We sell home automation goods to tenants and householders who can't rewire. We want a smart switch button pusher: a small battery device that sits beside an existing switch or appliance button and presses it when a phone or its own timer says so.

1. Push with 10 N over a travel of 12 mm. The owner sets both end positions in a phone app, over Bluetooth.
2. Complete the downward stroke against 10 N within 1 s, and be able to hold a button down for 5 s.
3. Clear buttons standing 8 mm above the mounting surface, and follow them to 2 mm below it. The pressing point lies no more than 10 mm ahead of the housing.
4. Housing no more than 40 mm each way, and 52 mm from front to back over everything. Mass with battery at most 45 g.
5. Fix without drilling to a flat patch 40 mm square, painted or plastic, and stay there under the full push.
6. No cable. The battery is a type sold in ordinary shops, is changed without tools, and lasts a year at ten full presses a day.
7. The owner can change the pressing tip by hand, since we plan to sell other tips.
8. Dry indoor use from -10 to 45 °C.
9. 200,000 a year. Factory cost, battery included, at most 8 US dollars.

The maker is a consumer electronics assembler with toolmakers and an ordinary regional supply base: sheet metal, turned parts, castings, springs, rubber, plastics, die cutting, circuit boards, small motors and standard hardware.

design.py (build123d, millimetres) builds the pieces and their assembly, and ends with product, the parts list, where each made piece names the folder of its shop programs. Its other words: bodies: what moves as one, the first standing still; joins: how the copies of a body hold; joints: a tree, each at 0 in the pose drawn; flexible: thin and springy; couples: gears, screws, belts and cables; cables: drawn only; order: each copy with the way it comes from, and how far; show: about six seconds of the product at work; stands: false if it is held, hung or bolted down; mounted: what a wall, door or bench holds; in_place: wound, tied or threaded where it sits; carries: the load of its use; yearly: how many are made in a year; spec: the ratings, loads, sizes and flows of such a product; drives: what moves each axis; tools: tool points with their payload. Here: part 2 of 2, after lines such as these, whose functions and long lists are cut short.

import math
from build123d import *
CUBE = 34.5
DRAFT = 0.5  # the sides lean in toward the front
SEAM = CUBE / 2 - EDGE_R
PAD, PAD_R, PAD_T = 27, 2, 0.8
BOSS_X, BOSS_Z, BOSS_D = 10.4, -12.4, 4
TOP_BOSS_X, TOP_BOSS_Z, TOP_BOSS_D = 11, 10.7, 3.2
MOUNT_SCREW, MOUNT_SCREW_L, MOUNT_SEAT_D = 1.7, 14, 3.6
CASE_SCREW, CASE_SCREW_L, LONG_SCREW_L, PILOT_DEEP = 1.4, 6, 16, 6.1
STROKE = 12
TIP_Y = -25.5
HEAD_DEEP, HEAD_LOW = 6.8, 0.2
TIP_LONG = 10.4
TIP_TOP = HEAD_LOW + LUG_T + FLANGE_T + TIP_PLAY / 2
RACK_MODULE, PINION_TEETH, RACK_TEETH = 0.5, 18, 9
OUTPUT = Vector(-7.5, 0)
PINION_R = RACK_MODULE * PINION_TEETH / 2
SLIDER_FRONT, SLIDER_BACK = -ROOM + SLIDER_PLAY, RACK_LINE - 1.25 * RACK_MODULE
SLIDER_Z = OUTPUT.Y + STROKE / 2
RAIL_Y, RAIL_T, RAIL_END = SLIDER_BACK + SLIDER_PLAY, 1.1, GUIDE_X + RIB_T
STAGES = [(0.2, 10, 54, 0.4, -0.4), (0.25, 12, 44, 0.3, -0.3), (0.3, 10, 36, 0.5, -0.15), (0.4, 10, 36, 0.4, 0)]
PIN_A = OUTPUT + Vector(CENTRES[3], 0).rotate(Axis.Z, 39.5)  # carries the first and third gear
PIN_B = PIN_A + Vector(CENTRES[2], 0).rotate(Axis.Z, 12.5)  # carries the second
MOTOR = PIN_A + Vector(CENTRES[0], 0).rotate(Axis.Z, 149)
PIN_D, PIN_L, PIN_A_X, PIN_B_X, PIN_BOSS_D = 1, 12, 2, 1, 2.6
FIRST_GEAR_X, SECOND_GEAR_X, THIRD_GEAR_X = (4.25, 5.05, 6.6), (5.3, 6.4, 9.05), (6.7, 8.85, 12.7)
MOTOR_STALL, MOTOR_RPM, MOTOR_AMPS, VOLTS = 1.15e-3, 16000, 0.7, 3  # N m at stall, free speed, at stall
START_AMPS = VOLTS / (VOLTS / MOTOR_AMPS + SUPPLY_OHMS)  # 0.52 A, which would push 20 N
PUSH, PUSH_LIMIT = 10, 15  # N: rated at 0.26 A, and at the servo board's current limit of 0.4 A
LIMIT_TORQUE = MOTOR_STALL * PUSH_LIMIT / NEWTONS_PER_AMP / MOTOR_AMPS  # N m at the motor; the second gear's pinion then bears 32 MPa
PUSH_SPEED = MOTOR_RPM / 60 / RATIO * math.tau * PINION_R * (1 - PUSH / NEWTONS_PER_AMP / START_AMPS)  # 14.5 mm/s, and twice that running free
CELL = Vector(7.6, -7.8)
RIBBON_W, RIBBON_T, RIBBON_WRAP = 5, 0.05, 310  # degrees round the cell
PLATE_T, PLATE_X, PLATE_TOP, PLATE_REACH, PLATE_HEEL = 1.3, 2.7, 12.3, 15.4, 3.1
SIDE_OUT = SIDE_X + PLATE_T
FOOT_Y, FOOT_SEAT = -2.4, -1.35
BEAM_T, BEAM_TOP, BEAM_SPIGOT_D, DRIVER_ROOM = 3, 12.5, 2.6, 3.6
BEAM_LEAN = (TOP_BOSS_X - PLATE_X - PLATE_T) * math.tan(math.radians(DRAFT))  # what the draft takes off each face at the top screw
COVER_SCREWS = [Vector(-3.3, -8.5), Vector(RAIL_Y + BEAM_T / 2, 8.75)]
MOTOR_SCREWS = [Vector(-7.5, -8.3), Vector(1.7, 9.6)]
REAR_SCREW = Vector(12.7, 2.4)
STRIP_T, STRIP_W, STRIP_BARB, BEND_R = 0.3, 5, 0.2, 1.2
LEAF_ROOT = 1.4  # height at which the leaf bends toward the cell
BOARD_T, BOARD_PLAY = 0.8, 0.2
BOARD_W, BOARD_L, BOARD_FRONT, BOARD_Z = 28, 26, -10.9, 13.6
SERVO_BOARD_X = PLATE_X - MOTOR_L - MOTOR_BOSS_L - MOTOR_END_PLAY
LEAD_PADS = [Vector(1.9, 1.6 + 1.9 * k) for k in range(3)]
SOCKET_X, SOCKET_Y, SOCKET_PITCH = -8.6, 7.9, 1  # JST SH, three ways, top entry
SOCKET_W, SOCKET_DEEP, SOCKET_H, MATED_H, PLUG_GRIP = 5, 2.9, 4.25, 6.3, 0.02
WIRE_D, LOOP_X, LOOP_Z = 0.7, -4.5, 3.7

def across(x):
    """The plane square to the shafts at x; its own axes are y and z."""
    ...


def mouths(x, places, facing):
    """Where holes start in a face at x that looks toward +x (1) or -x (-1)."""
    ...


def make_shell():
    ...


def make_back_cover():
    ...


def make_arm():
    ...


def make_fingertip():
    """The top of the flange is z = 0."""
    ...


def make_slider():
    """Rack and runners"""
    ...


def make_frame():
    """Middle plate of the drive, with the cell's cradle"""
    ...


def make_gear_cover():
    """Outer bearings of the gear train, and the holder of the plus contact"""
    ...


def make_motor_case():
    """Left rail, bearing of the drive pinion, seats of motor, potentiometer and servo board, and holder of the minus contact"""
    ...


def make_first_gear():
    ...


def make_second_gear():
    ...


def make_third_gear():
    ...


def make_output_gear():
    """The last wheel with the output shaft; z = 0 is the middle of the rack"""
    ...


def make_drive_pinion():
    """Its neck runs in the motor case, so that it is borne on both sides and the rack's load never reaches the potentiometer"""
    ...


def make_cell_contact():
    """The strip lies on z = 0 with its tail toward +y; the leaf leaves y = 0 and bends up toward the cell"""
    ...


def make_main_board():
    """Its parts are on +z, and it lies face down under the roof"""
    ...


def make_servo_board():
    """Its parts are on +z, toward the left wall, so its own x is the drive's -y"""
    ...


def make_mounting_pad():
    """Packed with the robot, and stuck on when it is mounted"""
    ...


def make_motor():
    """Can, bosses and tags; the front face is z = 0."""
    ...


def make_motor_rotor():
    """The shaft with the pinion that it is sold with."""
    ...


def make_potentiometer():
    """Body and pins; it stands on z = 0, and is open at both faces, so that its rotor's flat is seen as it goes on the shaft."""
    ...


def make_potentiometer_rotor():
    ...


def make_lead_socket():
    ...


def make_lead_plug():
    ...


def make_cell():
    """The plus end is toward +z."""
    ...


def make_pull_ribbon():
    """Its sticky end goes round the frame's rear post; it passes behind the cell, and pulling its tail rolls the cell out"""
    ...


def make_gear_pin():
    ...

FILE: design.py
def tapping_screw(diameter, length):
    """Pan head with a cross recess."""
    r, head_r, head_h = diameter / 2, 0.94 * diameter, 0.82 * diameter
    with BuildPart() as screw:
        with BuildSketch(Plane.XZ) as half:
            Polygon((0, -length), (0.2 * r, -length), (r, 0.8 * diameter - length), (r, 0), (head_r, 0), (head_r, head_h), (0, head_h), align=None)
            fillet(half.vertices().sort_by_distance((head_r, head_h))[0], 0.35 * diameter)
        revolve(axis=Axis.Z)
        with BuildSketch(Plane.XY.offset(head_h)):
            Rectangle(diameter, 0.25 * diameter)
            Rectangle(0.25 * diameter, diameter)
        extrude(amount=-0.55 * head_h, mode=Mode.SUBTRACT)
    return screw.part


def make_mounting_screw():
    return tapping_screw(MOUNT_SCREW, MOUNT_SCREW_L)


def make_case_screw():
    return tapping_screw(CASE_SCREW, CASE_SCREW_L)


def make_long_screw():
    return tapping_screw(CASE_SCREW, LONG_SCREW_L)


def pinion_turn(stage, wheel_turn, wheel, pinion):
    """How far a stage's pinion stands turned so that it meshes with its wheel."""
    _, pinion_teeth, wheel_teeth, *_ = STAGES[stage]
    line = math.degrees(math.atan2(pinion.Y - wheel.Y, pinion.X - wheel.X))
    return (line + 180 + 180 / pinion_teeth - (wheel_turn - line) * wheel_teeth / pinion_teeth) % (360 / pinion_teeth)


FORWARD, BACKWARD, LEFT, RIGHT, UP, DOWN = [0, -1, 0], [0, 1, 0], [-1, 0, 0], [1, 0, 0], [0, 0, 1], [0, 0, -1]
MIDDLE = Vector(0, 0, PAD_T + CUBE / 2)
BODY = Location(MIDDLE)
OUTPUT_TURN = (180 / PINION_TEETH - math.degrees(STROKE / 2 / PINION_R)) % (360 / PINION_TEETH)
THIRD_TURN = pinion_turn(3, OUTPUT_TURN, OUTPUT, PIN_A)
SECOND_TURN = pinion_turn(2, THIRD_TURN, PIN_A, PIN_B)
FIRST_TURN = pinion_turn(1, SECOND_TURN, PIN_B, PIN_A)
MOTOR_TURN = pinion_turn(0, FIRST_TURN, PIN_A, MOTOR)


def on_shaft(x, place, turn=0):
    """The place of a piece whose own z lies along x."""
    return BODY * across(x).location * Location((place.X, place.Y, 0), (0, 0, turn))


def at(x, y, z):
    """A point of the cube, above the mounting plane."""
    return list(MIDDLE + Vector(x, y, z))


def lead_wire(k):
    """From the plug to the servo board, by a loop over the cradle that gives the slack for plugging in"""
    pad, radius, height = LEAD_PADS[k], (SOCKET_Y - LEAD_PADS[k].X + k - 1) / 2, LOOP_Z + (1 - k) * SOCKET_PITCH
    return [["housing", at(SOCKET_X + (1 - k) * SOCKET_PITCH, SOCKET_Y, BOARD_Z - MATED_H), DOWN],
            ["housing", at(LOOP_X, SOCKET_Y, height), RIGHT],
            ["housing", at(LOOP_X + radius, SOCKET_Y - radius, height), FORWARD],
            ["housing", at(LOOP_X, SOCKET_Y - 2 * radius, LOOP_Z), LEFT],
            ["housing", at(SERVO_BOARD_X, pad.X, pad.Y), LEFT]]


if __name__ == "__main__":
    pin, contact = make_gear_pin(), make_cell_contact()
    case_screw, long_screw, mounting_screw = make_case_screw(), make_long_screw(), make_mounting_screw()
    socket_place = BODY * Location((SOCKET_X, SOCKET_Y, BOARD_Z), (0, 180, 0))
    top_seat = Plane((TOP_BOSS_X, RAIL_Y + BEAM_T - BEAM_LEAN, TOP_BOSS_Z), z_dir=(0, 1, 0)).location
    assembly = Compound(children=[
        BODY * make_shell(),  # Shell-1
        BODY * make_back_cover(),  # Back cover-1
        Location((0, SEAM, PAD_T), (-DRAFT, 0, 0)) * Location((0, -SEAM, -PAD_T)) * make_mounting_pad(),  # Mounting pad-1
        BODY * make_arm(),  # Arm-1
        BODY * Location((0, TIP_Y, TIP_TOP)) * make_fingertip(),  # Fingertip-1
        BODY * make_slider(),  # Slider-1
        BODY * make_frame(),  # Frame-1
        BODY * make_gear_cover(),  # Gear cover-1
        BODY * make_motor_case(),  # Motor case-1
        on_shaft(PLATE_X, MOTOR) * make_motor(),  # Motor-1
        on_shaft(PLATE_X, MOTOR, MOTOR_TURN) * make_motor_rotor(),  # Motor rotor-1
        on_shaft(PIN_A_X, PIN_A) * pin,  # Gear pin-1
        on_shaft(PIN_B_X, PIN_B) * pin,  # Gear pin-2
        on_shaft(FIRST_GEAR_X[0], PIN_A, FIRST_TURN) * make_first_gear(),  # First gear-1
        on_shaft(SECOND_GEAR_X[0], PIN_B, SECOND_TURN) * make_second_gear(),  # Second gear-1
        on_shaft(THIRD_GEAR_X[0], PIN_A, THIRD_TURN) * make_third_gear(),  # Third gear-1
        on_shaft(0, OUTPUT, OUTPUT_TURN) * make_output_gear(),  # Output gear-1
        on_shaft(0, OUTPUT, OUTPUT_TURN) * make_drive_pinion(),  # Drive pinion-1
        on_shaft(SERVO_BOARD_X, OUTPUT) * make_potentiometer(),  # Potentiometer-1
        on_shaft(SERVO_BOARD_X, OUTPUT, OUTPUT_TURN) * make_potentiometer_rotor(),  # Potentiometer rotor-1
        BODY * Plane((SERVO_BOARD_X, 0, 0), (0, -1, 0), (-1, 0, 0)).location * make_servo_board(),  # Servo board-1
        BODY * Location((0, 0, BOARD_Z + BOARD_T), (0, 180, 0)) * make_main_board(),  # Main board-1
        socket_place * make_lead_socket(),  # Lead socket-1
        socket_place * make_lead_plug(),  # Lead plug-1
        *[BODY * Plane((side * (SIDE_OUT + STRIP_T), CELL.X, LEAF_ROOT), (0, -side, 0), (-side, 0, 0)).location * contact for side in (1, -1)],  # Cell contact
        on_shaft(0, CELL) * make_cell(),  # Cell-1
        BODY * make_pull_ribbon(),  # Pull ribbon-1
        *[BODY * place * case_screw for place in [*mouths(SIDE_OUT, [*COVER_SCREWS, REAR_SCREW], 1), *mouths(-SIDE_OUT, [REAR_SCREW], -1), top_seat]],  # Case screw
        *[BODY * place * long_screw for place in mouths(SERVO_BOARD_X - BOARD_T, MOTOR_SCREWS, -1)],  # Long screw
        *[BODY * Plane((x, FOOT_SEAT, BOSS_Z), z_dir=(0, 1, 0)).location * mounting_screw for x in (-BOSS_X, BOSS_X)],  # Mounting screw
    ])

MOTOR_NAME = "brushed DC motor M20 3 V 0.7 A 16000 rpm with pinion m0.2 z10"
POT_NAME = "servo potentiometer 5k 220 deg with hollow D rotor"

product = {
    "name": "Smart switch button pusher",
    "yearly": 200000,
    "pieces": {
        "Shell": {"folder": "shell", "material": "ABS", "finish": "white plastic"},
        "Back cover": {"folder": "back_cover", "material": "ABS", "finish": "white plastic"},
        "Arm": {"folder": "arm", "material": "PC-ABS", "finish": "white plastic"},
        "Fingertip": {"folder": "fingertip", "material": "ABS", "finish": "white plastic"},
        "Slider": {"folder": "slider", "material": "acetal (POM)", "finish": "white plastic"},
        "Frame": {"folder": "frame", "material": "PA6-GF30", "finish": "light grey plastic"},
        "Gear cover": {"folder": "gear_cover", "material": "PA6-GF30", "finish": "light grey plastic"},
        "Motor case": {"folder": "motor_case", "material": "acetal (POM)", "finish": "light grey plastic"},
        "First gear": {"folder": "first_gear", "material": "PA6", "finish": "#efe9d6 plastic"},
        "Second gear": {"folder": "second_gear", "material": "acetal (POM)", "finish": "white plastic"},
        "Third gear": {"folder": "third_gear", "material": "PA6-GF30", "finish": "#efe9d6 plastic"},
        "Output gear": {"folder": "output_gear", "material": "acetal (POM)", "finish": "white plastic"},
        "Drive pinion": {"folder": "drive_pinion", "material": "PA6-GF30", "finish": "#efe9d6 plastic"},
        "Cell contact": {"folder": "cell_contact", "material": "spring steel", "finish": "nickel", "flexible": True},
        "Main board": {"folder": "main_board", "material": "FR4", "finish": "green plastic"},
        "Servo board": {"folder": "servo_board", "material": "FR4", "finish": "green plastic"},
        "Mounting pad": {"folder": "mounting_pad", "material": "foam", "finish": "white foam"},  # acrylic foam tape
        "Motor": {"bought": MOTOR_NAME, "material": "steel", "finish": "zinc steel", "grams": 4.3},
        "Motor rotor": {"bought": MOTOR_NAME, "material": "steel", "finish": "brass", "grams": 0.15},
        "Potentiometer": {"bought": POT_NAME, "material": "PBT-GF30", "finish": "#7cc860 plastic", "grams": 0.45},
        "Potentiometer rotor": {"bought": POT_NAME, "material": "acetal (POM)", "finish": "black plastic", "grams": 0.1},
        "Lead socket": {"bought": "JST SH socket BM03B-SRSS-TB 1 A", "material": "PA6", "finish": "#efe9d6 plastic", "grams": 0.07},
        "Lead plug": {"bought": "JST SH plug SHR-03V-S 1 A on a three-wire lead", "material": "PA6", "finish": "white plastic", "grams": 0.1},
        "Cell": {"bought": "CR2 lithium primary cell 3 V 800 mAh", "material": "steel", "finish": "nickel", "grams": 11},
        "Pull ribbon": {"bought": f"polyester pull ribbon {RIBBON_W} x {RIBBON_T}, self-adhesive at one end", "material": "PET", "finish": "white plastic", "grams": 0.02, "flexible": True},
        "Gear pin": {"bought": f"hardened and ground dowel pin DIN 6325 {PIN_D} x {PIN_L}", "material": "bearing steel 100Cr6", "finish": "steel", "grams": 0.07},
        "Case screw": {"bought": f"TAPPING {CASE_SCREW}x{CASE_SCREW_L}"},
        "Long screw": {"bought": f"TAPPING {CASE_SCREW}x{LONG_SCREW_L}"},
        "Mounting screw": {"bought": f"TAPPING {MOUNT_SCREW}x{MOUNT_SCREW_L}"},
    },
    "bodies": {
        "housing": ["Shell-1"],
        "arm": ["Arm-1", "Slider-1", "Fingertip-1"],
        "output": ["Output gear-1", "Drive pinion-1", "Potentiometer rotor-1"],
        "third gear": ["Third gear-1"],
        "second gear": ["Second gear-1"],
        "first gear": ["First gear-1"],
        "rotor": ["Motor rotor-1"],
    },
    "joins": [
        ["Back cover-1", "Shell-1", "snap"],  # ramped beads that a fingernail frees
        ["Mounting pad-1", "Shell-1", "glue"],  # the tape's own adhesive
        ["Pull ribbon-1", "Frame-1", "glue"],  # likewise
        ["Arm-1", "Slider-1", "snap"],
        ["Fingertip-1", "Arm-1", "snap"],  # a light detent that a fingernail on the stem frees; the T-slot takes push and pull
        ["Motor-1", "Servo board-1", "solder"],
        ["Potentiometer-1", "Servo board-1", "solder"],
        ["Lead socket-1", "Main board-1", "solder"],
        ["Lead plug-1", "Lead socket-1", "press"],  # held by its spring contacts and friction lock
        ["Cell contact-1", "Gear cover-1", "press"],  # each by two barbs
        ["Cell contact-2", "Motor case-1", "press"],
        ["Cell contact-1", "Main board-1", "solder"],
        ["Cell contact-2", "Main board-1", "solder"],
    ],
    "joints": [
        {"name": "press", "type": "slide", "on": "housing", "moves": "arm", "at": at(0, SLIDER_BACK, SLIDER_Z), "axis": DOWN, "range": [0, STROKE]},
        *({"name": name, "type": "hinge", "on": "housing", "moves": name, "at": at(x, place.X, place.Y), "axis": RIGHT}
          for name, x, place in (("output", PLATE_X, OUTPUT), ("third gear", THIRD_GEAR_X[1], PIN_A), ("second gear", SECOND_GEAR_X[1], PIN_B),
                                 ("first gear", FIRST_GEAR_X[1], PIN_A), ("rotor", PLATE_X, MOTOR))),
    ],
    "couples": [
        {"follows": "output", "drive": "press", "ratio": math.degrees(1 / PINION_R), "between": ["Drive pinion-1", "Slider-1"]},
        {"follows": "third gear", "drive": "output", "ratio": -STAGES[3][2] / STAGES[3][1], "between": ["Third gear-1", "Output gear-1"]},
        {"follows": "second gear", "drive": "third gear", "ratio": -STAGES[2][2] / STAGES[2][1], "between": ["Second gear-1", "Third gear-1"]},
        {"follows": "first gear", "drive": "second gear", "ratio": -STAGES[1][2] / STAGES[1][1], "between": ["First gear-1", "Second gear-1"]},
        {"follows": "rotor", "drive": "first gear", "ratio": -STAGES[0][2] / STAGES[0][1], "between": ["Motor rotor-1", "First gear-1"]},
    ],
    "drives": [{"joint": "press", "by": ["Motor-1", "Motor rotor-1"], "rated": PUSH, "peak": PUSH_LIMIT, "speed": round(PUSH_SPEED, 1), "brake": False}],
    "tools": [{"on": "Fingertip-1", "at": at(0, TIP_Y, TIP_TOP - TIP_LONG), "payload_kg": 1}],
    "carries": [{"on": ["Fingertip-1"], "newtons": PUSH, "way": UP}],
    "stands": False,
    "mounted": ["Mounting pad-1"],
    # Rails: the CR2 cell gives 3 V, 0.8 A in pulses, through both contacts to the main board, behind a 0.75 A resettable fuse and a transistor
    # against a reversed cell: that is VCELL. VDD, 3 V 15 mA, comes from it through a 22 ohm, 100 uF filter, and feeds the radio controller, the
    # reset button and the lamp. VSERVO, 3 V 0.52 A at most, is switched off between presses, and rises over 3 ms with 50 mA of inrush.
    # The three-wire lead (ground, VSERVO, position pulse; 30 AWG, 1 A plug) reaches the servo board, whose DRV8837 bridge
    # (1.8 A) is soldered to the motor's two tags, and whose controller reads the potentiometer's wiper and the current shunt.
    # There is no brake or stop button. The current limit and both end positions are set in firmware
    "cables": [{"d": WIRE_D, "finish": f"{colour} plastic", "through": lead_wire(k)} for k, colour in enumerate(("orange", "red", "brown"))],
    # Gears, journals and runners are greased as they go in, and the arm is held up while the drive goes into mesh with the rack
    "order": [
        {"put": ["Shell-1"]},
        {"group": "finger", "steps": [{"put": ["Slider-1"]}, {"put": ["Arm-1"], "from": FORWARD, "travel": 8}]},
        {"put": ["@finger"], "from": BACKWARD, "travel": 48},
        {"group": "drive", "steps": [
            {"put": ["Frame-1"]},
            {"put": ["Gear pin-1", "Gear pin-2"], "from": RIGHT, "travel": 14},
            {"put": ["First gear-1"], "from": RIGHT, "travel": 12},
            {"put": ["Second gear-1"], "from": RIGHT, "travel": 12},
            {"put": ["Third gear-1"], "from": RIGHT, "travel": 12},
            {"put": ["Output gear-1"], "from": RIGHT, "travel": 28},
            {"put": ["Gear cover-1"], "from": RIGHT, "travel": 8},
            {"put": ["Case screw-1", "Case screw-2", "Case screw-3"], "from": RIGHT, "travel": 8},
            {"put": ["Drive pinion-1"], "from": LEFT, "travel": 18},
            {"put": ["Motor case-1"], "from": LEFT, "travel": 14},
            {"put": ["Case screw-4"], "from": LEFT, "travel": 8},
            {"put": ["Motor-1", "Motor rotor-1"], "from": LEFT, "travel": 24},
            # The potentiometer centres itself on the shaft and the motor stands on the frame; both are soldered only once the board is screwed down
            {"put": ["Potentiometer-1", "Potentiometer rotor-1"], "from": LEFT, "travel": 8},
            {"put": ["Servo board-1"], "from": LEFT, "travel": 5},
            {"put": ["Long screw-1", "Long screw-2"], "from": LEFT, "travel": 17},
            {"put": ["Cell contact-1", "Cell contact-2"], "from": DOWN, "travel": 32},
            {"group": "main board", "steps": [
                {"put": ["Main board-1"]},
                {"put": ["Lead socket-1"], "from": DOWN, "travel": 5},
                {"put": ["Lead plug-1"], "from": DOWN, "travel": 6}]},
            {"put": ["@main board"], "from": UP, "travel": 12}]},
        {"put": ["@drive"], "from": BACKWARD, "travel": 34},
        {"put": ["Mounting screw-1", "Mounting screw-2"], "from": BACKWARD, "travel": 32},
        {"put": ["Case screw-5"], "from": BACKWARD, "travel": 32},
        {"put": ["Fingertip-1"], "from": RIGHT, "travel": 10},
        {"put": ["Pull ribbon-1"], "in_place": "wound"},
        {"put": ["Cell-1"], "from": BACKWARD, "travel": 18},
        {"put": ["Back cover-1"], "from": BACKWARD, "travel": 6},
        {"put": ["Mounting pad-1"], "from": DOWN, "travel": 5},
    ],
    "show": [
        {"move": {"press": 8}, "seconds": 0.9},
        {"move": {"press": 0}, "seconds": 0.9},
        {"move": {"press": STROKE}, "seconds": 1.4},
        {"move": {"press": STROKE}, "seconds": 1.2},
        {"move": {"press": 0}, "seconds": 1.4},
    ],
    "spec": {
        "size": [CUBE, CUBE / 2 - TIP_Y + HEAD_DEEP / 2, CUBE + PAD_T],
        "grams": 38,
        "volts": VOLTS,
        "watts": round(VOLTS * START_AMPS, 1),
        "work": [{"drive": "rotor", "by": "motor", "out": "press", "travel": STROKE, "newtons": PUSH, "rated": round(1000 * LIMIT_TORQUE, 2)}],
        "loads": [{"on": "Fingertip-1", "newtons": PUSH, "way": UP, "at": at(0, TIP_Y, TIP_TOP - TIP_LONG)}],
    },
}
